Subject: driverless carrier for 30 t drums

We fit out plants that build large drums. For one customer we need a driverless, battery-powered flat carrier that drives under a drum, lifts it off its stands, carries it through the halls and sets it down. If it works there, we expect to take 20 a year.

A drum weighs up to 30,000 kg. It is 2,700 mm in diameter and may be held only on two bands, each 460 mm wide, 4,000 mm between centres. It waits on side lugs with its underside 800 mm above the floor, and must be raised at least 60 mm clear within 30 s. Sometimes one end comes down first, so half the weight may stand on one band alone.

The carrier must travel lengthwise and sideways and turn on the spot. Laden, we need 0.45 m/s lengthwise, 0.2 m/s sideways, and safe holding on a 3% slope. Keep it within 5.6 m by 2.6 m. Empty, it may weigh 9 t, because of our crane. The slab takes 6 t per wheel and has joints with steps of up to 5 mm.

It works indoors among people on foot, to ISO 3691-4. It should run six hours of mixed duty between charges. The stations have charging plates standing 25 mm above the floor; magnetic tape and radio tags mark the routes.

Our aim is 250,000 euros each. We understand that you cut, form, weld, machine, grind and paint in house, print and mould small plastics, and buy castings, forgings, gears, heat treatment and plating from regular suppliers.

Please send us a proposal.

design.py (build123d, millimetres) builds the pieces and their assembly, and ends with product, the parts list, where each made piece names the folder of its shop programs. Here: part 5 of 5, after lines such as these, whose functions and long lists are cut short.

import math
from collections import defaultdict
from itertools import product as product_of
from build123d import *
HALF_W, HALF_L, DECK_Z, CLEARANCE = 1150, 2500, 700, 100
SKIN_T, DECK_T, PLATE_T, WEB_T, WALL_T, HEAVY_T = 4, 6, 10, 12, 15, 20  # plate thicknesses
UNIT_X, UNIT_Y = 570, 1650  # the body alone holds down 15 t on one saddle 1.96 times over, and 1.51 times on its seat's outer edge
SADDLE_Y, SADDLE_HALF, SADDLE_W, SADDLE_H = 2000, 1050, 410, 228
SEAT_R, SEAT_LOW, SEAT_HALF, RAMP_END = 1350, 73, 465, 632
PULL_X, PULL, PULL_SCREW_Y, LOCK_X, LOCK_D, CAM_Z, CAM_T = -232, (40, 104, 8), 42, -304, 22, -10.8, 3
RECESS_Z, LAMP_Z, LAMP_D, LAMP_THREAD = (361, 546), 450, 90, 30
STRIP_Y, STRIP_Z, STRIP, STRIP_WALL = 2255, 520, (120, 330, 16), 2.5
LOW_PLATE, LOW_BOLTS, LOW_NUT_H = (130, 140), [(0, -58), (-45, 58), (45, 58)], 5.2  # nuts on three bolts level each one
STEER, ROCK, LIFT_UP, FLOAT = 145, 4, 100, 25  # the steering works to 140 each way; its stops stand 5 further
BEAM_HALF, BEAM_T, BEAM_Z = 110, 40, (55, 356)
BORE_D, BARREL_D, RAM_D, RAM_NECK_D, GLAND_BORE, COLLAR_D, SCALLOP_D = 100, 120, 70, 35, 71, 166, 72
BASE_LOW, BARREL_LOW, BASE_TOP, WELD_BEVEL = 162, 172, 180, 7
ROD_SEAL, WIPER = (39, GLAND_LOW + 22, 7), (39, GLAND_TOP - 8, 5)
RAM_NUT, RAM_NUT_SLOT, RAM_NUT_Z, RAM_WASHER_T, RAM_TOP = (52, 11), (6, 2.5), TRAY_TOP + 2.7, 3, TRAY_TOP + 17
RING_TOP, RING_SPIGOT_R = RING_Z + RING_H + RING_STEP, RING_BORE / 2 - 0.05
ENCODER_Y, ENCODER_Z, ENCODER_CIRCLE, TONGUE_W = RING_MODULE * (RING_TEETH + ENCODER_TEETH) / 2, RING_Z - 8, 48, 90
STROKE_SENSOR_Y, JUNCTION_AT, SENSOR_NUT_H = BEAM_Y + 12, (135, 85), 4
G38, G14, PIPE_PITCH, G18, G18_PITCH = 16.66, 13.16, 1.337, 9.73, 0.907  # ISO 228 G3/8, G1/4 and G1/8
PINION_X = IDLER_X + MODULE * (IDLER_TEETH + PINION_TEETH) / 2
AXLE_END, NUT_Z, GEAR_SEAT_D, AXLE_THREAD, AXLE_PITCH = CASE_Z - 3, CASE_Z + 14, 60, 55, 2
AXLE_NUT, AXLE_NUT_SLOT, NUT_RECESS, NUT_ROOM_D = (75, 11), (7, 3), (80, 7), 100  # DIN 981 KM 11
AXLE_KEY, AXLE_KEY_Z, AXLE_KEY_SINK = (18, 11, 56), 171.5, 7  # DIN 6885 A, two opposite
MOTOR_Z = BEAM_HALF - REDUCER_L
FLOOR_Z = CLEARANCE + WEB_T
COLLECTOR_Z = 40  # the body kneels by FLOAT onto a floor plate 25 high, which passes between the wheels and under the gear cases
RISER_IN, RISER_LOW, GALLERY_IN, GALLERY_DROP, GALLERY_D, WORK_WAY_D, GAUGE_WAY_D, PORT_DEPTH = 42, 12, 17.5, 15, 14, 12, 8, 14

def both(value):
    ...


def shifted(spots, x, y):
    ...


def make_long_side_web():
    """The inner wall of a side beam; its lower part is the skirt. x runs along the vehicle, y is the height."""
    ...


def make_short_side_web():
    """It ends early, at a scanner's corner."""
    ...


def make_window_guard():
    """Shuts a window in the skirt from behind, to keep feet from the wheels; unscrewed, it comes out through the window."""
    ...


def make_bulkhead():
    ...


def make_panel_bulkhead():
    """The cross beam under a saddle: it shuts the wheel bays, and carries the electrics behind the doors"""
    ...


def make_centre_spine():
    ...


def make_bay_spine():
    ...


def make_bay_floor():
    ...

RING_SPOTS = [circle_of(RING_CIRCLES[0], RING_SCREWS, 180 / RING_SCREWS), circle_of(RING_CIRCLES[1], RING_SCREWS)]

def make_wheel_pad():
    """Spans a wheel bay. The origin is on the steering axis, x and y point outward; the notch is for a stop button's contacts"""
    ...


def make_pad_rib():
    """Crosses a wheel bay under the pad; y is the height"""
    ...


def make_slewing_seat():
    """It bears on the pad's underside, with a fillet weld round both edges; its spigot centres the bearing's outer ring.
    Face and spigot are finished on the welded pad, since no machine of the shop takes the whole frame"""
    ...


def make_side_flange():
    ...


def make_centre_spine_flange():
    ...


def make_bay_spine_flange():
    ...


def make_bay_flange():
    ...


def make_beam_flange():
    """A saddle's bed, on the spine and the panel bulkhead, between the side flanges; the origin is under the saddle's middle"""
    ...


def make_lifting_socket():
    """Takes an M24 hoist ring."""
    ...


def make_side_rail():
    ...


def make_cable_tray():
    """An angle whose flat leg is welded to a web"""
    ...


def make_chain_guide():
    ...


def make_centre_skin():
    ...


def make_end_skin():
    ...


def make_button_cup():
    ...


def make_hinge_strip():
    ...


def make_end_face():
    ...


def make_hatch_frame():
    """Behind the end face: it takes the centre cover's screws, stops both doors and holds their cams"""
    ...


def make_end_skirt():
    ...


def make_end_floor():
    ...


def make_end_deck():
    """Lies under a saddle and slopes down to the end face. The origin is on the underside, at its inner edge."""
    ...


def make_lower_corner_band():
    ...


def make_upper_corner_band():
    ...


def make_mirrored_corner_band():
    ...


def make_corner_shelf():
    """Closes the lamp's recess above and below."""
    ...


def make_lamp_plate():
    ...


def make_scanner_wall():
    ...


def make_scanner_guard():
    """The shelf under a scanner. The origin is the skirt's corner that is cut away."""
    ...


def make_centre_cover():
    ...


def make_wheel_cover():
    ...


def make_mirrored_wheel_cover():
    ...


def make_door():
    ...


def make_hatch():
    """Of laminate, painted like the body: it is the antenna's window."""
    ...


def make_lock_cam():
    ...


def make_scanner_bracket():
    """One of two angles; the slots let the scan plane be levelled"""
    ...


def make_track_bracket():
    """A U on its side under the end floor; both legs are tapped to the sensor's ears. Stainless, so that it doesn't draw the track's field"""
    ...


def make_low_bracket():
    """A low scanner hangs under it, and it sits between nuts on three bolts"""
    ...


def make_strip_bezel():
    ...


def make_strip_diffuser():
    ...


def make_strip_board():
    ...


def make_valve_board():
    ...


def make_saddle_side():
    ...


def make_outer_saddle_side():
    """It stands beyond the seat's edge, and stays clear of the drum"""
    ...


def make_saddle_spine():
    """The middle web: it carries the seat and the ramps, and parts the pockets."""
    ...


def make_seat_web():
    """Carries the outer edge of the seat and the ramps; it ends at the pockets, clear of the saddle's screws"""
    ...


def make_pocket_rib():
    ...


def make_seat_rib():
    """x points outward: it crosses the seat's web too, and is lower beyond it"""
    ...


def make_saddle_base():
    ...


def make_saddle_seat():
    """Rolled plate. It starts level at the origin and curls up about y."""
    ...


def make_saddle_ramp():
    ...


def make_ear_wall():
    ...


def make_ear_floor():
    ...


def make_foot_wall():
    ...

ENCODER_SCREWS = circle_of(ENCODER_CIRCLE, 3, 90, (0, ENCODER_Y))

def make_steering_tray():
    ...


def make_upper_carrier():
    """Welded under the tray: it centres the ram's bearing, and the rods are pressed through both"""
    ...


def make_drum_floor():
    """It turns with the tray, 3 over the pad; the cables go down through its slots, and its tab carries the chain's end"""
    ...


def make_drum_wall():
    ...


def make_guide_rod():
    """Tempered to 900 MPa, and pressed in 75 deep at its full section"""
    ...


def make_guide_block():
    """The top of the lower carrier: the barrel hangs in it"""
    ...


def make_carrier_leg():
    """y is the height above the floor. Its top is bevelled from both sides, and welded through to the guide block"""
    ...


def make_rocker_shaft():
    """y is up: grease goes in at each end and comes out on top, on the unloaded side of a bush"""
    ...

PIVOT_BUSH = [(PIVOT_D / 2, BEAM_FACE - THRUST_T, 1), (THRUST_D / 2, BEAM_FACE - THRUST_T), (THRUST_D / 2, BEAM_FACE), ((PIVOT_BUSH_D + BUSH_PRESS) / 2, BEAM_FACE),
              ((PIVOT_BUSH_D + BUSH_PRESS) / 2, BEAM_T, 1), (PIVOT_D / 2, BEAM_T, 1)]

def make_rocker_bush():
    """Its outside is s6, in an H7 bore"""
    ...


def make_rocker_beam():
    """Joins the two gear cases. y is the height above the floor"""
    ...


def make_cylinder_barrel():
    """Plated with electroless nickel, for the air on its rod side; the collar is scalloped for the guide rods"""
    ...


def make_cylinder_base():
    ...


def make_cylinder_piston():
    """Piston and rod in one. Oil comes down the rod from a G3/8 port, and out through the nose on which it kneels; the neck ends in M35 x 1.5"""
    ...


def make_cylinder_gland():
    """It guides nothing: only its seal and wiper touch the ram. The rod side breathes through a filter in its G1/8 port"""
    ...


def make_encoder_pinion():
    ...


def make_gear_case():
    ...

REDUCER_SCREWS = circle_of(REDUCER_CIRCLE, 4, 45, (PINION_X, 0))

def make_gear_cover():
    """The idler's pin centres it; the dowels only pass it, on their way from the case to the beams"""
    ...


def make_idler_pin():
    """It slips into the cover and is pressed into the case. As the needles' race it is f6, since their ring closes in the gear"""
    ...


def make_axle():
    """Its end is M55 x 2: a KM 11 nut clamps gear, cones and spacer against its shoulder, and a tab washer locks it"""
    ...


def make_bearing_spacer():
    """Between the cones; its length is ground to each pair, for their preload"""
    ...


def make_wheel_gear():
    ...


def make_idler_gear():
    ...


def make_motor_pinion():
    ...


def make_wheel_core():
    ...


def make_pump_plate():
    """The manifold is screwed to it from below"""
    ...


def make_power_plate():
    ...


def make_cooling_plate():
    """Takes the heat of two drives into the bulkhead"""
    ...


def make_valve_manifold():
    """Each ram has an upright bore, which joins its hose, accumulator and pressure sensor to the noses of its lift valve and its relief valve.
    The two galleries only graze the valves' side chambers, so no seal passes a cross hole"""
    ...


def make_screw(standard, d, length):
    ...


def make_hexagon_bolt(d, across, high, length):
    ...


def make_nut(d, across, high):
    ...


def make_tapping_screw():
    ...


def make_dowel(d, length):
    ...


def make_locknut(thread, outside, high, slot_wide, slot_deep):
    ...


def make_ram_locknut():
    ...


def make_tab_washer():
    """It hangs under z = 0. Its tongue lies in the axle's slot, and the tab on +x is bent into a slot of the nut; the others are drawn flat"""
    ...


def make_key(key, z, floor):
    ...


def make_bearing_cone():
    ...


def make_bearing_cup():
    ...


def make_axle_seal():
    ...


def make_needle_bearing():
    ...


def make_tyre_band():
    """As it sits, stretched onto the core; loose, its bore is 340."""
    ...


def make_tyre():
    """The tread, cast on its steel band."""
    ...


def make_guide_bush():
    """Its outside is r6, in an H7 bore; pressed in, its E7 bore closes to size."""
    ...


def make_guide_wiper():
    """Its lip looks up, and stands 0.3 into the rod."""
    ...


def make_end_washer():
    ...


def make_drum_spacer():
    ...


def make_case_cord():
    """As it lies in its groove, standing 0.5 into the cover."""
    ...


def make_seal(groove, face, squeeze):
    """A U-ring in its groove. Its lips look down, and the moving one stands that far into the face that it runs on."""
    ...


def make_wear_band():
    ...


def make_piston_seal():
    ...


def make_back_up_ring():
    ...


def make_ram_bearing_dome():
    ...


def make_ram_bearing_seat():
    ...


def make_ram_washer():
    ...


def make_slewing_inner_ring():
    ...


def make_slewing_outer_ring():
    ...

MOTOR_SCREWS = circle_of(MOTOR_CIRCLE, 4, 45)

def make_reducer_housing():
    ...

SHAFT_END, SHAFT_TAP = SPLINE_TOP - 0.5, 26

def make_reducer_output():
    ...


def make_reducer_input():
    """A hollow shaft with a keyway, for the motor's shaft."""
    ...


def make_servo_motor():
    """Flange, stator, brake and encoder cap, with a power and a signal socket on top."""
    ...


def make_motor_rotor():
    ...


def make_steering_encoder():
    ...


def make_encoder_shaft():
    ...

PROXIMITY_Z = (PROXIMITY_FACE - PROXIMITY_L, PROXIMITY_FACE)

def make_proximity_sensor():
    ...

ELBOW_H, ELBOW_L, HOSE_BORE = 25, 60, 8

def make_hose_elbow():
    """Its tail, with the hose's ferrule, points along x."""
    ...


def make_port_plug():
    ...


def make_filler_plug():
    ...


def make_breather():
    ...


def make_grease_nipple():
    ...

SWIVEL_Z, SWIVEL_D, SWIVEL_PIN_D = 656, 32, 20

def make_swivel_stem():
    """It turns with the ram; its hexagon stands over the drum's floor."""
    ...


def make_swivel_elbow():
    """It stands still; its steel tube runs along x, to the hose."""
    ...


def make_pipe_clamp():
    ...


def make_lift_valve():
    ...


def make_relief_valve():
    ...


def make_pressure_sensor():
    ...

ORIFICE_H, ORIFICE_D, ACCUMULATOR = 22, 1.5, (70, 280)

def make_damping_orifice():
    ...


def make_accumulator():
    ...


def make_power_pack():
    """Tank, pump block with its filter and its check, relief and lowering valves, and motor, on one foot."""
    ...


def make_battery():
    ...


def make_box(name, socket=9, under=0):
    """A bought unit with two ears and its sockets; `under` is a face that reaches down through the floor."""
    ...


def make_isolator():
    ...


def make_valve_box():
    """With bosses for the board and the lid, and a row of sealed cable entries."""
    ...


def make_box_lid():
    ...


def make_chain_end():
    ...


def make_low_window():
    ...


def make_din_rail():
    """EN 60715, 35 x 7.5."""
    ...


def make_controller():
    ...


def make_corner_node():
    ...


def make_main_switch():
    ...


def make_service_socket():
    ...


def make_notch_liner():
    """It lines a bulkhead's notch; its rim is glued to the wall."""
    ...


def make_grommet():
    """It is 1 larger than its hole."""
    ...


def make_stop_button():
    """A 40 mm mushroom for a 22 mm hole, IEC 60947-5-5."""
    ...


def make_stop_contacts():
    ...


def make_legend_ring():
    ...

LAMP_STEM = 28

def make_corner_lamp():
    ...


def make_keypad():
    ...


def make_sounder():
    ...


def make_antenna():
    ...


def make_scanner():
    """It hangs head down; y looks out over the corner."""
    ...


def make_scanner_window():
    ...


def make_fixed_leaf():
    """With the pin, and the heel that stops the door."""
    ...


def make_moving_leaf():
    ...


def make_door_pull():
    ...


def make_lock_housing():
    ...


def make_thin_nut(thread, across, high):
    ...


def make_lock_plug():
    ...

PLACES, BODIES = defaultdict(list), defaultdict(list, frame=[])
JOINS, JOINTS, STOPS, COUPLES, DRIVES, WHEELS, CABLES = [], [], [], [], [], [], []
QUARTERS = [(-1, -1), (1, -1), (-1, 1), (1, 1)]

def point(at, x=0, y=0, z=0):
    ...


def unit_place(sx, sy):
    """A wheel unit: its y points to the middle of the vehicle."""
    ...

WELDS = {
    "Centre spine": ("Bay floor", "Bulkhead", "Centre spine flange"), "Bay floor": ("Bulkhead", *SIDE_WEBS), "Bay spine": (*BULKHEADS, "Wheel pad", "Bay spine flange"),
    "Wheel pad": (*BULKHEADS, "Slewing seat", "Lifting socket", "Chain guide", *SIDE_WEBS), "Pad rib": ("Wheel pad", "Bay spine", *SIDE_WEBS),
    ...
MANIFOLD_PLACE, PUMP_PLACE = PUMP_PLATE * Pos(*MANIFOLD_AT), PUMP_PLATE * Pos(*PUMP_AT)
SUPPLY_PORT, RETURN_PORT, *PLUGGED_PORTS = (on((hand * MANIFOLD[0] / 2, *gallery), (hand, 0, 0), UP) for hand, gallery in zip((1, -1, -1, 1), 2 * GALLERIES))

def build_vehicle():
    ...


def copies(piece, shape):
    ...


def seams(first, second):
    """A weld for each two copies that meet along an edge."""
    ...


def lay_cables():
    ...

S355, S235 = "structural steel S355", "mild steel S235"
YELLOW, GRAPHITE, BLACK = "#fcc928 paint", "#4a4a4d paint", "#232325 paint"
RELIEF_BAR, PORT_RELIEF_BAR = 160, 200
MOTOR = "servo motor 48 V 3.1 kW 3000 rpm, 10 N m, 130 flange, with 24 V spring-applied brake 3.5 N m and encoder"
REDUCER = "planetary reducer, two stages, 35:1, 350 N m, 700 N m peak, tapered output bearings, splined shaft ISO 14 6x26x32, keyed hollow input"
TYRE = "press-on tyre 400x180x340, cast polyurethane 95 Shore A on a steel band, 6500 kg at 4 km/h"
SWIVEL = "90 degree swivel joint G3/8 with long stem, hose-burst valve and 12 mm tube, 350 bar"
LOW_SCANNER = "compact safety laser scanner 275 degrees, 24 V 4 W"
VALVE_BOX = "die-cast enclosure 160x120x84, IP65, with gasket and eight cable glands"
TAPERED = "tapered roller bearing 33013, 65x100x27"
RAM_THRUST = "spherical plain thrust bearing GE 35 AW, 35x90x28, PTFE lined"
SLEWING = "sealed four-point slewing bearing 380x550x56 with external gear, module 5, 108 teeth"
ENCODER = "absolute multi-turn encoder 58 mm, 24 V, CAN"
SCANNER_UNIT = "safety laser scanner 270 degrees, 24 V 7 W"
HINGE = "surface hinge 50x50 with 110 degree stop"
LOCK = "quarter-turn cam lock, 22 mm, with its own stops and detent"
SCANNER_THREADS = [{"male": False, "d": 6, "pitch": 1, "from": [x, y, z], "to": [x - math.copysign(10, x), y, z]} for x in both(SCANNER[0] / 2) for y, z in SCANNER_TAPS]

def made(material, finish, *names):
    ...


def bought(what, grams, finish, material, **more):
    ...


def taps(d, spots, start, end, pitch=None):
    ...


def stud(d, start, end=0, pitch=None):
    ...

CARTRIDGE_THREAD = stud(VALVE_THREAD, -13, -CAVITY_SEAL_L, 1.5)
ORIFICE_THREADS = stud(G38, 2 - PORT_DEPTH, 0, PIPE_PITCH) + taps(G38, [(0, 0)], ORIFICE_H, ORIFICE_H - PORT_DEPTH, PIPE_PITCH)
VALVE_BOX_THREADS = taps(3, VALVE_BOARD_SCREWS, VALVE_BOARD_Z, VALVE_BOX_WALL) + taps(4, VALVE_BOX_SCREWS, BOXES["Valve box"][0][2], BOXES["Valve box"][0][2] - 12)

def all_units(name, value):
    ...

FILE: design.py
def oil_ways():
    """Along the manifold's two galleries, and through a swivel and down its ram to the room under the piston."""
    ram = unit_place(*QUARTERS[0])
    ends = [(point(MANIFOLD_PLACE * port, ELBOW_L - 5, 0, ELBOW_H), point(MANIFOLD_PLACE * plug, z=-PORT_DEPTH - 5)) for port, plug in zip((SUPPLY_PORT, RETURN_PORT), PLUGGED_PORTS)]
    ends.append((point(ram, z=SWIVEL_Z), point(ram, z=BASE_TOP + FLOAT / 2)))
    return [{"of": "hydraulic oil", "bar": bar, "in": start, "out": end, "bore": 4} for (start, end), bar in zip(ends, (RELIEF_BAR, 5, PORT_RELIEF_BAR))]


def show(run=900):
    tangents = {f"steer {k}": round(sx * sy * math.degrees(math.atan2(UNIT_Y, UNIT_X)), 1) for k, (sx, sy) in enumerate(QUARTERS, 1)}
    return [{"move": {"roll": -run}, "seconds": 1.1},
            {"move": all_units("lift", LIFT_UP), "seconds": 0.9},
            {"move": tangents, "seconds": 0.7},
            {"move": all_units("steer", -90), "seconds": 0.9},
            {"move": all_units("steer", 0), "seconds": 0.7},
            {"move": {"roll": 0}, "seconds": 1.1},
            {"move": all_units("lift", 0), "seconds": 0.7}]


if __name__ == "__main__":
    order = build_vehicle()
    lay_cables()
    assembly = Compound(children=[
        *copies("Centre spine", make_centre_spine()),  # Centre spine
        *copies("Bay floor", make_bay_floor()),  # Bay floor
        *copies("Bulkhead", make_bulkhead()),  # Bulkhead
        *copies("Bay spine", make_bay_spine()),  # Bay spine
        *copies("Wheel pad", make_wheel_pad()),  # Wheel pad
        *copies("Pad rib", make_pad_rib()),  # Pad rib
        *copies("Chain guide", make_chain_guide()),  # Chain guide
        *copies("Slewing seat", make_slewing_seat()),  # Slewing seat
        *copies("Panel bulkhead", make_panel_bulkhead()),  # Panel bulkhead
        *copies("Long side web", make_long_side_web()),  # Long side web
        *copies("Short side web", make_short_side_web()),  # Short side web
        *copies("Side flange", make_side_flange()),  # Side flange
        *copies("Centre spine flange", make_centre_spine_flange()),  # Centre spine flange
        *copies("Bay flange", make_bay_flange()),  # Bay flange
        *copies("Bay spine flange", make_bay_spine_flange()),  # Bay spine flange
        *copies("Beam flange", make_beam_flange()),  # Beam flange
        *copies("End skirt", make_end_skirt()),  # End skirt
        *copies("Scanner wall", make_scanner_wall()),  # Scanner wall
        *copies("Scanner guard", make_scanner_guard()),  # Scanner guard
        *copies("Side rail", make_side_rail()),  # Side rail
        *copies("Cable tray", make_cable_tray()),  # Cable tray
        *copies("End floor", make_end_floor()),  # End floor
        *copies("Centre skin", make_centre_skin()),  # Centre skin
        *copies("Button cup", make_button_cup()),  # Button cup
        *copies("End skin", make_end_skin()),  # End skin
        *copies("End face", make_end_face()),  # End face
        *copies("Hatch frame", make_hatch_frame()),  # Hatch frame
        *copies("Lamp plate", make_lamp_plate()),  # Lamp plate
        *copies("Corner shelf", make_corner_shelf()),  # Corner shelf
        *copies("Lower corner band", make_lower_corner_band()),  # Lower corner band
        *copies("Upper corner band", make_upper_corner_band()),  # Upper corner band
        *copies("Mirrored corner band", make_mirrored_corner_band()),  # Mirrored corner band
        *copies("End deck", make_end_deck()),  # End deck
        *copies("Centre cover", make_centre_cover()),  # Centre cover
        *copies("Wheel cover", make_wheel_cover()),  # Wheel cover
        *copies("Mirrored wheel cover", make_mirrored_wheel_cover()),  # Mirrored wheel cover
        *copies("Door", make_door()),  # Door
        *copies("Hinge strip", make_hinge_strip()),  # Hinge strip
        *copies("Hatch", make_hatch()),  # Hatch
        *copies("Scanner bracket", make_scanner_bracket()),  # Scanner bracket
        *copies("Saddle base", make_saddle_base()),  # Saddle base
        *copies("Saddle spine", make_saddle_spine()),  # Saddle spine
        *copies("Seat web", make_seat_web()),  # Seat web
        *copies("Seat rib", make_seat_rib()),  # Seat rib
        *copies("Pocket rib", make_pocket_rib()),  # Pocket rib
        *copies("Saddle seat", make_saddle_seat()),  # Saddle seat
        *copies("Saddle ramp", make_saddle_ramp()),  # Saddle ramp
        *copies("Foot wall", make_foot_wall()),  # Foot wall
        *copies("Ear floor", make_ear_floor()),  # Ear floor
        *copies("Ear wall", make_ear_wall()),  # Ear wall
        *copies("Saddle side", make_saddle_side()),  # Saddle side
        *copies("Outer saddle side", make_outer_saddle_side()),  # Outer saddle side
        *copies("Window guard", make_window_guard()),  # Window guard
        *copies("Steering tray", make_steering_tray()),  # Steering tray
        *copies("Upper carrier", make_upper_carrier()),  # Upper carrier
        *copies("Drum floor", make_drum_floor()),  # Drum floor
        *copies("Drum wall", make_drum_wall()),  # Drum wall
        *copies("Guide block", make_guide_block()),  # Guide block
        *copies("Carrier leg", make_carrier_leg()),  # Carrier leg
        *copies("Rocker beam", make_rocker_beam()),  # Rocker beam
        *copies("Gear cover", make_gear_cover()),  # Gear cover
        *copies("Cylinder barrel", make_cylinder_barrel()),  # Cylinder barrel
        *copies("Cylinder base", make_cylinder_base()),  # Cylinder base
        *copies("Gear case", make_gear_case()),  # Gear case
        *copies("Wheel core", make_wheel_core()),  # Wheel core
        *copies("Cylinder gland", make_cylinder_gland()),  # Cylinder gland
        *copies("Guide rod", make_guide_rod()),  # Guide rod
        *copies("Rocker shaft", make_rocker_shaft()),  # Rocker shaft
        *copies("Cylinder piston", make_cylinder_piston()),  # Cylinder piston
        *copies("Axle", make_axle()),  # Axle
        *copies("Bearing spacer", make_bearing_spacer()),  # Bearing spacer
        *copies("Wheel gear", make_wheel_gear()),  # Wheel gear
        *copies("Idler gear", make_idler_gear()),  # Idler gear
        *copies("Motor pinion", make_motor_pinion()),  # Motor pinion
        *copies("Idler pin", make_idler_pin()),  # Idler pin
        *copies("Rocker bush", make_rocker_bush()),  # Rocker bush
        *copies("Lifting socket", make_lifting_socket()),  # Lifting socket
        *copies("Track bracket", make_track_bracket()),  # Track bracket
        *copies("Low bracket", make_low_bracket()),  # Low bracket
        *copies("Lock cam", make_lock_cam()),  # Lock cam
        *copies("Pump plate", make_pump_plate()),  # Pump plate
        *copies("Power plate", make_power_plate()),  # Power plate
        *copies("Cooling plate", make_cooling_plate()),  # Cooling plate
        *copies("Valve manifold", make_valve_manifold()),  # Valve manifold
        *copies("Encoder pinion", make_encoder_pinion()),  # Encoder pinion
        *copies("Strip bezel", make_strip_bezel()),  # Strip bezel
        *copies("Strip diffuser", make_strip_diffuser()),  # Strip diffuser
        *copies("Strip board", make_strip_board()),  # Strip board
        *copies("Valve board", make_valve_board()),  # Valve board
        *copies("Tyre", make_tyre()),  # Tyre
        *copies("Tyre band", make_tyre_band()),  # Tyre band
        *copies("Servo motor", make_servo_motor()),  # Servo motor
        *copies("Motor rotor", make_motor_rotor()),  # Motor rotor
        *copies("Reducer housing", make_reducer_housing()),  # Reducer housing
        *copies("Reducer output", make_reducer_output()),  # Reducer output
        *copies("Reducer input", make_reducer_input()),  # Reducer input
        *copies("Bearing cup", make_bearing_cup()),  # Bearing cup
        *copies("Bearing cone", make_bearing_cone()),  # Bearing cone
        *copies("Axle seal", make_axle_seal()),  # Axle seal
        *copies("Axle key", make_key(AXLE_KEY, AXLE_KEY_Z, GEAR_SEAT_D / 2 - AXLE_KEY_SINK)),  # Axle key
        *copies("End washer", make_end_washer()),  # End washer
        *copies("Axle locknut", make_locknut(AXLE_THREAD, *AXLE_NUT, *AXLE_NUT_SLOT)),  # Axle locknut
        *copies("Tab washer", make_tab_washer()),  # Tab washer
        *copies("Ram locknut", make_ram_locknut()),  # Ram locknut
        *copies("Ram washer", make_ram_washer()),  # Ram washer
        *copies("Ram bearing dome", make_ram_bearing_dome()),  # Ram bearing dome
        *copies("Ram bearing seat", make_ram_bearing_seat()),  # Ram bearing seat
        *copies("Breather", make_breather()),  # Breather
        *copies("Grease nipple", make_grease_nipple()),  # Grease nipple
        *copies("Needle bearing", make_needle_bearing()),  # Needle bearing
        *copies("Case cord", make_case_cord()),  # Case cord
        *copies("Filler plug", make_filler_plug()),  # Filler plug
        *copies("Piston seal", make_piston_seal()),  # Piston seal
        *copies("Back-up ring", make_back_up_ring()),  # Back-up ring
        *copies("Wear band", make_wear_band()),  # Wear band
        *copies("Rod seal", make_seal(ROD_SEAL, RAM_D / 2, 0.6)),  # Rod seal
        *copies("Rod wiper", make_seal(WIPER, RAM_D / 2, 0.5)),  # Rod wiper
        *copies("Guide bush", make_guide_bush()),  # Guide bush
        *copies("Guide wiper", make_guide_wiper()),  # Guide wiper
        *copies("Drum spacer", make_drum_spacer()),  # Drum spacer
        *copies("Chain end", make_chain_end()),  # Chain end
        *copies("Slewing inner ring", make_slewing_inner_ring()),  # Slewing inner ring
        *copies("Slewing outer ring", make_slewing_outer_ring()),  # Slewing outer ring
        *copies("Steering encoder", make_steering_encoder()),  # Steering encoder
        *copies("Encoder shaft", make_encoder_shaft()),  # Encoder shaft
        *copies("Proximity sensor", make_proximity_sensor()),  # Proximity sensor
        *copies("Stroke sensor", make_box("Stroke sensor", 5)),  # Stroke sensor
        *copies("Junction box", make_box("Junction box", 5)),  # Junction box
        *copies("Swivel stem", make_swivel_stem()),  # Swivel stem
        *copies("Swivel elbow", make_swivel_elbow()),  # Swivel elbow
        *copies("Pipe clamp", make_pipe_clamp()),  # Pipe clamp
        *copies("Hose elbow", make_hose_elbow()),  # Hose elbow
        *copies("Port plug", make_port_plug()),  # Port plug
        *copies("Lift valve", make_lift_valve()),  # Lift valve
        *copies("Relief valve", make_relief_valve()),  # Relief valve
        *copies("Pressure sensor", make_pressure_sensor()),  # Pressure sensor
        *copies("Damping orifice", make_damping_orifice()),  # Damping orifice
        *copies("Accumulator", make_accumulator()),  # Accumulator

        *copies("Valve box", make_valve_box()),  # Valve box
        *copies("Box lid", make_box_lid()),  # Box lid
        *copies("Valve relay", make_box("Valve relay", 8)),  # Valve relay
        *copies("Power pack", make_power_pack()),  # Power pack
        *copies("Battery", make_battery()),  # Battery
        *copies("Isolator", make_isolator()),  # Isolator
        *copies("Fuse", make_box("Fuse", 11)),  # Fuse
        *copies("Contactor", make_box("Contactor", 11)),  # Contactor
        *copies("Charging contactor", make_box("Charging contactor")),  # Charging contactor
        *copies("Bus block", make_box("Bus block", 11)),  # Bus block
        *copies("Converter", make_box("Converter", 7)),  # Converter
        *copies("Bay node", make_box("Bay node", 8)),  # Bay node
        *copies("Distributor", make_box("Distributor", 9)),  # Distributor
        *copies("Servo drive", make_box("Servo drive", 10)),  # Servo drive
        *copies("Charging contacts", make_box("Charging contacts", 9, FLOOR_Z - COLLECTOR_Z)),  # Charging contacts
        *copies("Tag reader", make_box("Tag reader", 6, WEB_T)),  # Tag reader
        *copies("Track sensor", make_box("Track sensor", 5)),  # Track sensor
        *copies("DIN rail", make_din_rail()),  # DIN rail
        *copies("Corner node", make_corner_node()),  # Corner node
        *copies("Main switch", make_main_switch()),  # Main switch
        *copies("Service socket", make_service_socket()),  # Service socket
        *copies("Safety controller", make_controller()),  # Safety controller
        *copies("Vehicle computer", make_controller()),  # Vehicle computer
        *copies("Radio module", make_controller()),  # Radio module
        *copies("Motion controller", make_controller()),  # Motion controller
        *copies("Antenna", make_antenna()),  # Antenna
        *copies("Grommet", make_grommet()),  # Grommet
        *copies("Notch liner", make_notch_liner()),  # Notch liner
        *copies("Safety scanner", make_scanner()),  # Safety scanner
        *copies("Scanner window", make_scanner_window()),  # Scanner window
        *copies("Low scanner", make_box("Low scanner", 7)),  # Low scanner
        *copies("Low window", make_low_window()),  # Low window
        *copies("Stop button", make_stop_button()),  # Stop button
        *copies("Stop contacts", make_stop_contacts()),  # Stop contacts
        *copies("Legend ring", make_legend_ring()),  # Legend ring
        *copies("Corner lamp", make_corner_lamp()),  # Corner lamp
        *copies("Keypad", make_keypad()),  # Keypad
        *copies("Sounder", make_sounder()),  # Sounder
        *copies("Fixed leaf", make_fixed_leaf()),  # Fixed leaf
        *copies("Moving leaf", make_moving_leaf()),  # Moving leaf
        *copies("Door pull", make_door_pull()),  # Door pull
        *copies("Lock housing", make_lock_housing()),  # Lock housing
        *copies("Lock plug", make_lock_plug()),  # Lock plug
        *copies("Sensor nut", make_thin_nut(12, 17, SENSOR_NUT_H)),  # Sensor nut
        *copies("Lock nut", make_thin_nut(LOCK_D, 27, 5)),  # Lock nut
        *copies("Nut M6", make_nut(6, 10, LOW_NUT_H)),  # Nut M6
        *copies("Hexagon bolt M6x50, thread lock", make_hexagon_bolt(6, 10, 4, 50)),  # Hexagon bolt M6x50, thread lock
        *copies("Hexagon bolt M6x80, thread lock", make_hexagon_bolt(6, 10, 4, 80)),  # Hexagon bolt M6x80, thread lock
        *copies("Tapping screw 2.9x9.5", make_tapping_screw()),  # Tapping screw 2.9x9.5
        *copies("Dowel 12x50", make_dowel(12, 50)),  # Dowel 12x50
        *copies("Dowel 20x45", make_dowel(20, 45)),  # Dowel 20x45
        *copies("Dowel 20x60", make_dowel(20, 60)),  # Dowel 20x60
        *copies("Dowel 40x90", make_dowel(40, 90)),  # Dowel 40x90
        *copies("Screw M3x8", make_screw("ISO4762", 3, 8)),  # Screw M3x8
        *copies("Screw M6x8, thread lock", make_screw("ISO4762", 6, 8)),  # Screw M6x8, thread lock
        *copies("Screw M6x10, thread lock", make_screw("ISO4762", 6, 10)),  # Screw M6x10, thread lock
        *copies("Screw M6x12, thread lock", make_screw("ISO4762", 6, 12)),  # Screw M6x12, thread lock
        *copies("Screw M6x65, thread lock", make_screw("ISO4762", 6, 65)),  # Screw M6x65, thread lock
        *copies("Screw M8x16, thread lock", make_screw("ISO4762", 8, 16)),  # Screw M8x16, thread lock
        *copies("Screw M8x20", make_screw("ISO4762", 8, 20)),  # Screw M8x20
        *copies("Screw M8x25", make_screw("ISO4762", 8, 25)),  # Screw M8x25
        *copies("Screw M8x100, thread lock", make_screw("ISO4762", 8, 100)),  # Screw M8x100, thread lock
        *copies("Screw M10x20", make_screw("ISO4762", 10, 20)),  # Screw M10x20
        *copies("Screw M10x30", make_screw("ISO4762", 10, 30)),  # Screw M10x30
        *copies("Screw M10x45", make_screw("ISO4762", 10, 45)),  # Screw M10x45
        *copies("Screw M12x20, thread lock", make_screw("ISO4762", 12, 20)),  # Screw M12x20, thread lock
        *copies("Screw M16x40, thread lock", make_screw("ISO4762", 16, 40)),  # Screw M16x40, thread lock
        *copies("Screw M12x60", make_screw("ISO4762", 12, 60)),  # Screw M12x60
        *copies("Screw M20x40, thread lock", make_screw("ISO4762", 20, 40)),  # Screw M20x40, thread lock
        *copies("Screw M20x45", make_screw("ISO4762", 20, 45)),  # Screw M20x45
        *copies("Screw M20x65", make_screw("ISO4762", 20, 65)),  # Screw M20x65
        *copies("Countersunk screw M4x16", make_screw("ISO10642", 4, 16)),  # Countersunk screw M4x16
        *copies("Countersunk screw M6x16, thread lock", make_screw("ISO10642", 6, 16)),  # Countersunk screw M6x16, thread lock
        *copies("Countersunk screw M6x16, painted", make_screw("ISO10642", 6, 16)),  # Countersunk screw M6x16, painted
        *copies("Countersunk screw M8x20, thread lock", make_screw("ISO10642", 8, 20)),  # Countersunk screw M8x20, thread lock
        *copies("Countersunk screw M10x30, thread lock", make_screw("ISO10642", 10, 30)),  # Countersunk screw M10x30, thread lock
        *copies("Button screw M4x12", make_screw("ISO7380", 4, 12)),  # Button screw M4x12
        *copies("Button screw M4x16, thread lock", make_screw("ISO7380", 4, 16)),  # Button screw M4x16, thread lock
        *copies("Button screw M5x10, thread lock", make_screw("ISO7380", 5, 10)),  # Button screw M5x10, thread lock
        *copies("Button screw M6x10, thread lock", make_screw("ISO7380", 6, 10)),  # Button screw M6x10, thread lock
        *copies("Button screw M6x10, painted, thread lock", make_screw("ISO7380", 6, 10)),  # Button screw M6x10, painted, thread lock
        *copies("Set screw M4x10, thread lock", make_screw("ISO4026", 4, 10)),  # Set screw M4x10, thread lock
        *copies("Set screw M12x25, thread lock", make_screw("ISO4026", 12, 25)),  # Set screw M12x25, thread lock
    ])

    product = {
        "name": "Heavy-load AGV, 30 t omnidirectional lifting transport robot",
        "yearly": 20,
        "pieces": {
            **made(S355, YELLOW,
                   "Centre spine", "Bay floor", "Bulkhead", "Bay spine", "Wheel pad", "Pad rib", "Slewing seat", "Panel bulkhead",
                   "Long side web", "Short side web", "Side flange", "Centre spine flange", "Bay flange", "Bay spine flange", "Beam flange", "End skirt",
                   "Scanner wall", "Scanner guard", "Side rail"),
            **made(S235, YELLOW,
                   "Cable tray", "End floor", "Centre skin", "Button cup", "End skin", "End face", "Hatch frame", "Lamp plate", "Corner shelf", "Lower corner band",
                   "Upper corner band", "Mirrored corner band", "End deck", "Chain guide", "Door", "Hinge strip", "Scanner bracket"),
            **made("phenolic laminate", YELLOW, "Hatch"),
            **made("aluminium 5052-H32", YELLOW, "Centre cover", "Wheel cover", "Mirrored wheel cover"),
            **made(S355, GRAPHITE,
                   "Saddle base", "Saddle spine", "Seat web", "Seat rib", "Pocket rib", "Saddle seat", "Saddle ramp", "Foot wall", "Ear floor", "Ear wall", "Saddle side",
                   "Outer saddle side"),
            **made(S235, GRAPHITE, "Window guard"),
            **made(S355, BLACK,
                   "Steering tray", "Upper carrier", "Guide block", "Carrier leg", "Rocker beam", "Gear cover"),
            **made(S355, "nickel", "Cylinder barrel", "Cylinder base"),
            **made(S235, BLACK, "Drum floor", "Drum wall", "Low bracket"),
            **made("ductile iron", BLACK, "Gear case", "Wheel core"),
            **made("ductile iron", "blackened steel", "Cylinder gland"),
            **made("alloy steel 42CrMo4", "chrome", "Guide rod", "Rocker shaft"),
            **made("steel C45", "chrome", "Cylinder piston"),
            **made("alloy steel 42CrMo4", "blackened steel", "Axle"),
            **made("steel C45", "steel", "Bearing spacer"),
            **made("case-hardening steel 16MnCr5", "steel", "Wheel gear", "Idler gear", "Motor pinion"),
            **made("bearing steel 100Cr6", "steel", "Idler pin"),
            **made("phosphor bronze", "bronze", "Rocker bush"),
            **made("stainless steel 304", "stainless steel", "Lifting socket", "Track bracket", "Lock cam"),
            **made(S235, "zinc steel", "Pump plate", "Power plate"),
            **made("aluminium 6061-T6", "aluminium", "Cooling plate", "Valve manifold"),
            **made("acetal (POM)", "white plastic", "Encoder pinion"),
            **made("PA12", "white plastic", "Strip bezel"),
            **made("acrylic", "#cfd0d4 plastic", "Strip diffuser"),
            **made("FR4", "green plastic", "Strip board", "Valve board"),
            "Tyre": bought(TYRE, 5100, "#55565a rubber", "TPU"),
            "Tyre band": bought(TYRE, 12200, "steel", "steel"),
            "Servo motor": bought(MOTOR, 12500, "black paint", "aluminium"),
            "Motor rotor": bought(MOTOR, 3800, "steel", "steel"),
            "Reducer housing": bought(REDUCER, 8500, "#c8321e paint", "steel", threads=taps(10, shifted(REDUCER_SCREWS, -PINION_X, 0), BEAM_HALF, BEAM_HALF - 20) + taps(8, MOTOR_SCREWS, MOTOR_Z, MOTOR_Z + 18)),
            "Reducer output": bought(REDUCER, 1030, "steel", "steel", threads=taps(10, [(0, 0)], SHAFT_END, SHAFT_END - SHAFT_TAP)),
            "Reducer input": bought(REDUCER, 430, "steel", "steel"),
            "Bearing cup": bought(TAPERED, 260, "steel", "steel"),
            "Bearing cone": bought(TAPERED, 500, "steel", "steel"),
            "Axle seal": bought("radial shaft seal DIN 3760 A 80x100x10 NBR", 55, "black rubber", "rubber NBR"),
            "Axle key": bought("parallel key DIN 6885 A 18x11x56", 81, "steel", "steel"),
            "End washer": bought("countersunk shaft end washer 40x7 for M10", 58, "blackened steel", "steel"),
            "Axle locknut": bought("shaft nut DIN 981 KM 11, M55x2", 160, "steel", "steel", threads=taps(AXLE_THREAD, [(0, 0)], 0, AXLE_NUT[1], AXLE_PITCH)),
            "Tab washer": bought("tab washer DIN 5406 MB 11", 22, "steel", "steel"),
            "Ram locknut": bought("shaft nut with locking insert KMK 7, M35x1.5", 90, "steel", "steel", threads=taps(RAM_NECK_D, [(0, 0)], 0, RAM_NUT[1], 1.5)),
            "Ram washer": bought("polyurethane washer 52x35.5x3, 90 Shore A", 4, "#55565a rubber", "TPU"),
            "Ram bearing dome": bought(RAM_THRUST, 350, "steel", "steel"),
            "Ram bearing seat": bought(RAM_THRUST, 560, "steel", "steel"),
            "Breather": bought("breather filter G1/8, 3 micron, with a water-repellent membrane", 35, "brass", "brass", threads=stud(G18, 2 - PORT_DEPTH, 0, G18_PITCH)),
            "Grease nipple": bought("grease nipple DIN 71412 A M8x1", 4, "zinc steel", "steel", threads=stud(8, -6, 0, 1)),
            "Needle bearing": bought("needle roller bearing NK 30/30, 30x40x30", 105, "steel", "steel"),
            "Case cord": bought("O-ring cord 3 mm NBR", 13, "black rubber", "rubber NBR"),
            "Filler plug": bought("screw plug DIN 910 M12x1.5", 22, "steel", "steel", threads=stud(12, 2 - PORT_DEPTH, 0, 1.5)),
            "Piston seal": bought("piston U-ring 100x85x11.4, polyurethane 93 Shore A, 400 bar", 24, "blue rubber", "TPU"),
            "Back-up ring": bought("split back-up ring 100x85x1.5, acetal", 5, "white plastic", "acetal (POM)", flexible=True),
            "Wear band": bought("split guide tape 100x97x12, bronze-filled PTFE", 15, "brown plastic", "PTFE", flexible=True),
            "Rod seal": bought("rod seal 70x78x6 NBR", 7, "black rubber", "rubber NBR"),
            "Rod wiper": bought("rod wiper 70x78x4 NBR", 5, "black rubber", "rubber NBR"),
            "Guide bush": bought("self-lubricating bronze bush with graphite plugs 60x70x80, 100 MPa", 650, "bronze", "bronze"),
            "Guide wiper": bought("metal-cased rod wiper 60x70x5 NBR", 12, "black rubber", "rubber NBR"),
            "Drum spacer": bought("spacer sleeve 20x9x80", 157, "zinc steel", "steel"),
            "Chain end": bought("end bracket with strain relief for a side-mounted energy chain 60x34, window 52x27 with a shelf, bend radius 115, reverse bend radius 200", 45, "black plastic", "PA6"),
            "Slewing inner ring": bought(SLEWING, 14800, "steel", "steel"),
            "Slewing outer ring": bought(SLEWING, 23200, "steel", "steel", threads=taps(16, RING_SPOTS[1], RING_TOP, RING_TOP - 30)),
            "Steering encoder": bought(ENCODER, 300, "aluminium", "aluminium", threads=taps(4, shifted(ENCODER_SCREWS, 0, -ENCODER_Y), ENCODER_Z, ENCODER_Z - 10)),
            "Encoder shaft": bought(ENCODER, 40, "steel", "steel"),
            "Proximity sensor": bought("inductive proximity sensor M12x1, 24 V, 4 mm", 45, "nickel", "brass", threads=stud(12, PROXIMITY_Z[0], PROXIMITY_Z[1] - 1, 1)),
            "Stroke sensor": bought("laser distance sensor 50 to 350 mm, 24 V", 220, "blue paint", "aluminium"),
            "Junction box": bought("sensor junction box, six M8 ports, 24 V", 90, "black plastic", "PA6"),
            "Swivel stem": bought(SWIVEL, 400, "zinc steel", "steel", threads=stud(G38, RAM_TOP + 2 - PORT_DEPTH, RAM_TOP, PIPE_PITCH)),
            "Swivel elbow": bought(SWIVEL, 400, "zinc steel", "steel"),
            "Pipe clamp": bought("pipe clamp DIN 3015 for 12 mm tube, with riser", 65, "green plastic", "PP"),
            "Hose elbow": bought("adjustable 90 degree hose fitting G3/8, DN8", 150, "zinc steel", "steel", threads=stud(G38, 2 - PORT_DEPTH, 0, PIPE_PITCH)),
            "Port plug": bought("screw plug DIN 910 G3/8", 50, "zinc steel", "steel", threads=stud(G38, 2 - PORT_DEPTH, 0, PIPE_PITCH)),
            "Lift valve": bought("proportional 2-way seat valve cartridge M20x1.5 with O-rings, normally shut, tight both ways, 24 V 20 W, 250 bar", 520, "black paint", "steel", threads=CARTRIDGE_THREAD),
            "Relief valve": bought(f"seat-type relief valve cartridge M20x1.5 with O-rings, set to {PORT_RELIEF_BAR} bar", 170, "zinc steel", "steel", threads=CARTRIDGE_THREAD),
            "Pressure sensor": bought("pressure sensor G1/4, 250 bar, 24 V, IP67", 80, "stainless steel", "stainless steel", threads=stud(G14, 2 - PORT_DEPTH, 0, PIPE_PITCH)),
            "Damping orifice": bought(f"orifice adapter G3/8, {ORIFICE_D} mm, 400 bar", 95, "zinc steel", "steel", threads=ORIFICE_THREADS),
            "Accumulator": bought("piston accumulator 0.5 L, 250 bar, G3/8, filled to 15 bar", 4100, "black paint", "steel", threads=stud(G38, 2 - PORT_DEPTH, 0, PIPE_PITCH)),
            "Valve box": bought(VALVE_BOX, 620, "grey paint", "aluminium", threads=VALVE_BOX_THREADS),
            "Box lid": bought(VALVE_BOX, 200, "grey paint", "aluminium"),
            "Valve relay": bought("safety relay, 24 V 0.1 A coil, two force-guided potential-free 8 A contacts in series, IP65", 250, "#e8c21a plastic", "PA6"),
            "Power pack": bought("hydraulic power pack 48 V 3 kW: gear pump 10 L/min, check valve, 160 bar relief valve, 24 V lowering valve, filter, starter, 12 L tank with oil", 52000, "dark grey paint", "steel"),
            "Battery": bought("LiFePO4 battery 51.2 V 300 Ah, 500 A peak, with 500 A fuse, BMS protection, thermistors and an enable loop for its own contactor, steel case", 235000, "#2f7d3b paint", "steel"),
            "Isolator": bought("battery isolator switch 80 V 1000 A", 2600, "#c0281e plastic", "PA6"),
            "Fuse": bought("fuse holder 80 V with a 1000 A main fuse, a 200 A charging fuse and a 30 A converter fuse", 1300, "black plastic", "PA6"),
            "Contactor": bought("safety contactor 48 V 1000 A, 24 V coil, with mirror contact and precharge", 2400, "black plastic", "PA6"),
            "Charging contactor": bought("contactor 60 V 250 A, 24 V coil, with mirror contact", 800, "black plastic", "PA6"),
            "Bus block": bought("two-pole busbar block 1000 A with branch fuses", 4200, "black plastic", "PA6"),
            "Converter": bought("DC-DC converter 48 V to 24 V 30 A with three outputs, fused 16 A, 16 A and 7.5 A", 2400, "aluminium", "aluminium"),
            "Bay node": bought("safe I/O block PL e, IP67, 24 V, fourteen M12 ports: 16 A supply and trunks with the safety bus, CAN, safe and analogue inputs, safe 2 A outputs", 750, "#e8c21a plastic", "PA6"),
            "Distributor": bought("two-pole distribution block 48 V 500 A with four 125 A fuses", 2200, "dark grey plastic", "PA6"),
            "Servo drive": bought("servo drive 48 V 70 A, 105 A peak, CAN, safe stop 1, safe torque off, safe brake output", 2200, "black paint", "aluminium"),
            "Charging contacts": bought("charging collector 60 V 200 A, two sprung copper contacts with 12 mm of travel", 3000, "black plastic", "PA6"),
            "Tag reader": bought("RFID floor tag reader 24 V", 700, "blue plastic", "PA6"),
            "Track sensor": bought("magnetic track sensor 24 V, CAN", 250, "black plastic", "PA6"),
            "DIN rail": bought("DIN rail EN 60715 35x7.5, 280 long", 90, "zinc steel", "steel"),
            "Corner node": bought("safe I/O node PL e, 24 V: safety bus, safe inputs and outputs, plain I/O and CAN, with rail clip", 900, "#e8c21a plastic", "PA6"),
            "Main switch": bought("padlockable main switch, two poles, 24 V 10 A, with rail clip", 200, "#c0281e plastic", "PA6"),
            "Service socket": bought("service socket for a pendant and an outside 24 V supply, with rail clip", 150, "grey plastic", "PA6"),
            "Safety controller": bought("safety controller PL e, master of the safety bus, 24 V, with rail clip", 900, "#e8c21a plastic", "PA6"),
            "Vehicle computer": bought("vehicle computer 24 V 30 W with CAN and Ethernet, with rail clip", 1500, "aluminium", "aluminium"),
            "Radio module": bought("WLAN client and Ethernet switch 24 V, with rail clip", 900, "blue plastic", "PA6"),
            "Motion controller": bought("motion controller 24 V with CAN, with rail clip", 900, "grey plastic", "PA6"),
            "Antenna": bought("flat WLAN dipole antenna 115x22x6, 2.4 and 5 GHz, self-adhesive, with SMA socket", 25, "black plastic", "ABS"),
            "Grommet": bought("cable grommet 50 mm EPDM", 20, "black rubber", "rubber EPDM"),
            "Notch liner": bought("rectangular cable grommet 200x44 EPDM", 30, "black rubber", "rubber EPDM"),
            "Low scanner": bought(LOW_SCANNER, 520, "#f2bd1d paint", "aluminium"),
            "Low window": bought(LOW_SCANNER, 150, "black plastic", "PC"),
            "Safety scanner": bought(SCANNER_UNIT, 950, "#f2bd1d paint", "aluminium", threads=SCANNER_THREADS),
            "Scanner window": bought(SCANNER_UNIT, 200, "black plastic", "PC"),
            "Stop button": bought("emergency stop button, 40 mm mushroom, M22x1.5", 35, "#d8231c plastic", "PA6", threads=stud(22, -20, 0, 1.5)),
            "Stop contacts": bought("contact block for the stop button, two NC, 24 V 3 A, with its ring nut", 45, "black plastic", "PA6", threads=taps(22, [(0, 0)], 0, -18, 1.5)),
            "Legend ring": bought("legend ring 66 mm for a stop button", 5, "#f7cf2a plastic", "PA6"),
            "Corner lamp": bought("LED dome lamp 90 mm, green, 24 V 4 W, M30x1.5", 200, "#2df5a0 plastic", "PC", threads=stud(LAMP_THREAD, -LAMP_STEM, 0, 1.5)),
            "Keypad": bought("four-key CAN keypad 24 V, IP65", 150, "#ecebe6 plastic", "PA6"),
            "Sounder": bought("voice sounder 24 V 10 W", 350, "black plastic", "PA6"),
            "Fixed leaf": bought(HINGE, 45, "black paint", "zinc"),
            "Moving leaf": bought(HINGE, 35, "black paint", "zinc"),
            "Door pull": bought("recessed pull handle 104x40 with brass inserts", 25, "black plastic", "PA6", threads=taps(5, [(0, y) for y in both(PULL_SCREW_Y)], 0, PULL[2] - 1)),
            "Lock housing": bought(LOCK, 25, "chrome", "zinc", threads=stud(LOCK_D, CAM_Z + 0.3, 0, 1.5)),
            "Lock plug": bought(LOCK, 15, "chrome", "zinc", threads=taps(5, [(0, 0)], CAM_Z - CAM_T + 0.2, -1)),
            "Sensor nut": bought("thin lock nut M12x1", 4, "nickel", "brass", threads=taps(12, [(0, 0)], 0, -SENSOR_NUT_H, 1)),
            "Lock nut": bought("panel nut M22x1.5", 10, "zinc steel", "steel", threads=taps(LOCK_D, [(0, 0)], 0, -5, 1.5)),
            "Nut M6": {"bought": "ISO4032 M6"},
            "Hexagon bolt M6x50, thread lock": {"bought": "ISO4017 M6x50"},
            "Hexagon bolt M6x80, thread lock": {"bought": "ISO4017 M6x80"},
            "Tapping screw 2.9x9.5": {"bought": "TAPPING 2.9x9.5"},
            "Dowel 12x50": {"bought": "ISO2338 12x50"},
            "Dowel 20x45": {"bought": "ISO2338 20x45"},
            "Dowel 20x60": {"bought": "ISO2338 20x60"},
            "Dowel 40x90": {"bought": "ISO2338 40x90"},
            "Screw M3x8": {"bought": "ISO4762 M3x8"},
            "Screw M6x8, thread lock": {"bought": "ISO4762 M6x8"},
            "Screw M6x10, thread lock": {"bought": "ISO4762 M6x10"},
            "Screw M6x12, thread lock": {"bought": "ISO4762 M6x12"},
            "Screw M6x65, thread lock": {"bought": "ISO4762 M6x65"},
            "Screw M8x16, thread lock": {"bought": "ISO4762 M8x16"},
            "Screw M8x20": {"bought": "ISO4762 M8x20"},
            "Screw M8x25": {"bought": "ISO4762 M8x25"},
            "Screw M8x100, thread lock": {"bought": "ISO4762 M8x100"},
            "Screw M10x20": {"bought": "ISO4762 M10x20"},
            "Screw M10x30": {"bought": "ISO4762 M10x30"},
            "Screw M10x45": {"bought": "ISO4762 M10x45"},
            "Screw M12x20, thread lock": {"bought": "ISO4762 M12x20"},
            "Screw M16x40, thread lock": {"bought": "ISO4762 M16x40"},
            "Screw M12x60": {"bought": "ISO4762 M12x60"},
            "Screw M20x40, thread lock": {"bought": "ISO4762 M20x40"},
            "Screw M20x45": {"bought": "ISO4762 M20x45"},
            "Screw M20x65": {"bought": "ISO4762 M20x65"},
            "Countersunk screw M4x16": {"bought": "ISO10642 M4x16"},
            "Countersunk screw M6x16, thread lock": {"bought": "ISO10642 M6x16", "finish": "blackened steel"},
            "Countersunk screw M6x16, painted": {"bought": "ISO10642 M6x16", "finish": YELLOW},
            "Countersunk screw M8x20, thread lock": {"bought": "ISO10642 M8x20"},
            "Countersunk screw M10x30, thread lock": {"bought": "ISO10642 M10x30"},
            "Button screw M4x12": {"bought": "ISO7380 M4x12"},
            "Button screw M4x16, thread lock": {"bought": "ISO7380 M4x16"},
            "Button screw M5x10, thread lock": {"bought": "ISO7380 M5x10"},
            "Button screw M6x10, thread lock": {"bought": "ISO7380 M6x10"},
            "Button screw M6x10, painted, thread lock": {"bought": "ISO7380 M6x10", "finish": YELLOW},
            "Set screw M4x10, thread lock": {"bought": "ISO4026 M4x10"},
            "Set screw M12x25, thread lock": {"bought": "ISO4026 M12x25"},
        },
        "bodies": dict(BODIES),
        "joins": JOINS + [weld for first, others in WELDS.items() for second in others for weld in seams(first, second)],
        "joints": JOINTS,
        "stops": STOPS,
        "couples": COUPLES,
        "drives": DRIVES,
        "rolls": {"along": [0, 1, 0], "wheels": WHEELS},
        "tools": [{"on": f"Saddle seat-{k}", "at": [0, y, DECK_Z + SEAT_LOW], "payload_kg": 15000} for k, y in enumerate(both(SADDLE_Y), 1)],
        "carries": [{"on": ["Saddle seat-1", "Saddle seat-2"], "newtons": 294300}],
        # 51.2 V, 920 A at its peak (eight drives at 105 A, pump 65 A, converter 15 A), 640 A with all motors at their rating, 300 A up a 3% slope:
        #   two batteries (500 A, 120 mm2 each) - isolator - 1000 A fuse - two contactors in series - bus block. Both poles are insulated from the frame.
        #   Bus block - power pack (25 mm2); bus block - a distributor at each end (420 A at its peak, 95 mm2) - four servo drives (twin 16 mm2).
        #   Charging contacts (200 A, 50 mm2) - charging contactor - 200 A fuse. The bay node shuts it only at a station's tag, with the drives' torque off.
        # 24 V, 30 A: converter, fed through a 30 A fuse ahead of the contactors - 16 A fuse - a node in each bay - a trunk (24 V and safety bus) to the node in each corner.
        #   The six nodes form a ring, which a link at each end closes. The safety controller is its master; it, the computer, the radio and the motion controller
        #   each hang on the node under them. Ethernet joins the radio's switch, the computer and the two upper scanners.
        # Each corner's node: two stop buttons on safe inputs, two drives on safe outputs and CAN, the wheel unit's junction box, lamp and signal strip;
        #   at each end also an upper and a low scanner on safe inputs, keypad and track sensor.
        # Each wheel motor: three phases (orange, single cores of 16 mm2) and encoder with 24 V brake (green) from its own drive, through the unit's energy chain.
        # Each wheel unit: steering encoder, centre sensor, two limit sensors and stroke sensor - junction box on the tray - energy chain - node of that corner.
        # Bay nodes: battery management, sounder and the low scanner of that side; on the left the three contactors' coils and mirror contacts; on the right the tag reader,
        #   four pressure sensors, the valve board's CAN and the valve relay's coil (0.1 A).
        # Valves, 4.2 A at most: converter - its own 7.5 A fuse (1.5 mm2) - the valve relay's contacts - valve board - lift valves, lowering valve and the pump's starter.
        # A scanner or stop button: the valve relay drops at once, and the seat valves hold the rams; the drives ramp down (safe stop 1, 0.7 s), then their torque
        #   goes off and the brakes close on standing motors. A stop button then also drops both main contactors.
        # Behind the first door: the main switch, which opens both batteries' own contactors and takes a padlock, and the service socket, through which
        #   a pendant and an outside 24 V lower the load and lift the brakes for towing.
        # The track sensors and the tag reader read the floor when it is lowered; raised or running sideways, it finds its way by the scanners' map.
        # Hoses, DN8: power pack - manifold and back, and one from the manifold to each ram's swivel.
        # To raise, the pump runs; to lower, the pack's lowering valve opens. Each lift valve meters its own ram by its stroke sensor, and shuts without current.
        # On the move all four are shut, and each ram rides on its accumulator behind a damping orifice, relieved at 200 bar. The gas is filled to 15 bar, under the empty
        #   body's 20, so it springs at any load: 0.5 kN a mm empty, with 15 mm to spare downward, and 15 kN a mm laden.
        #   The pressure sensors weigh the load, refuse one that lies off centre, and trim the diagonals.
        # The brakes give 17.4 kN in all, 1.6 times what a 3% slope asks. Closing without a ramp, sideways under the tallest drum, they leave every ram over 65 kN
        #   and under 145 bar. Laden, the drives hold its sideways speed to 0.25 m/s.
        "cables": CABLES,
        "order": order,
        "show": show(),
        "spec": {"size": [2 * (HALF_L + 20), 2 * (HALF_W + STRIP[2]), DECK_Z + SADDLE_H], "grams": 8000000, "volts": 48, "run_hours": 6,
                 "loads": [{"in": "Cylinder barrel-1", "bar": PORT_RELIEF_BAR}], "flows": oil_ways()},
        "tolerances": {"Rocker bush": {"features": [{"at": [PIVOT_BUSH[3][0], 0, BEAM_T / 2], "size": "js6"}]}},
    }
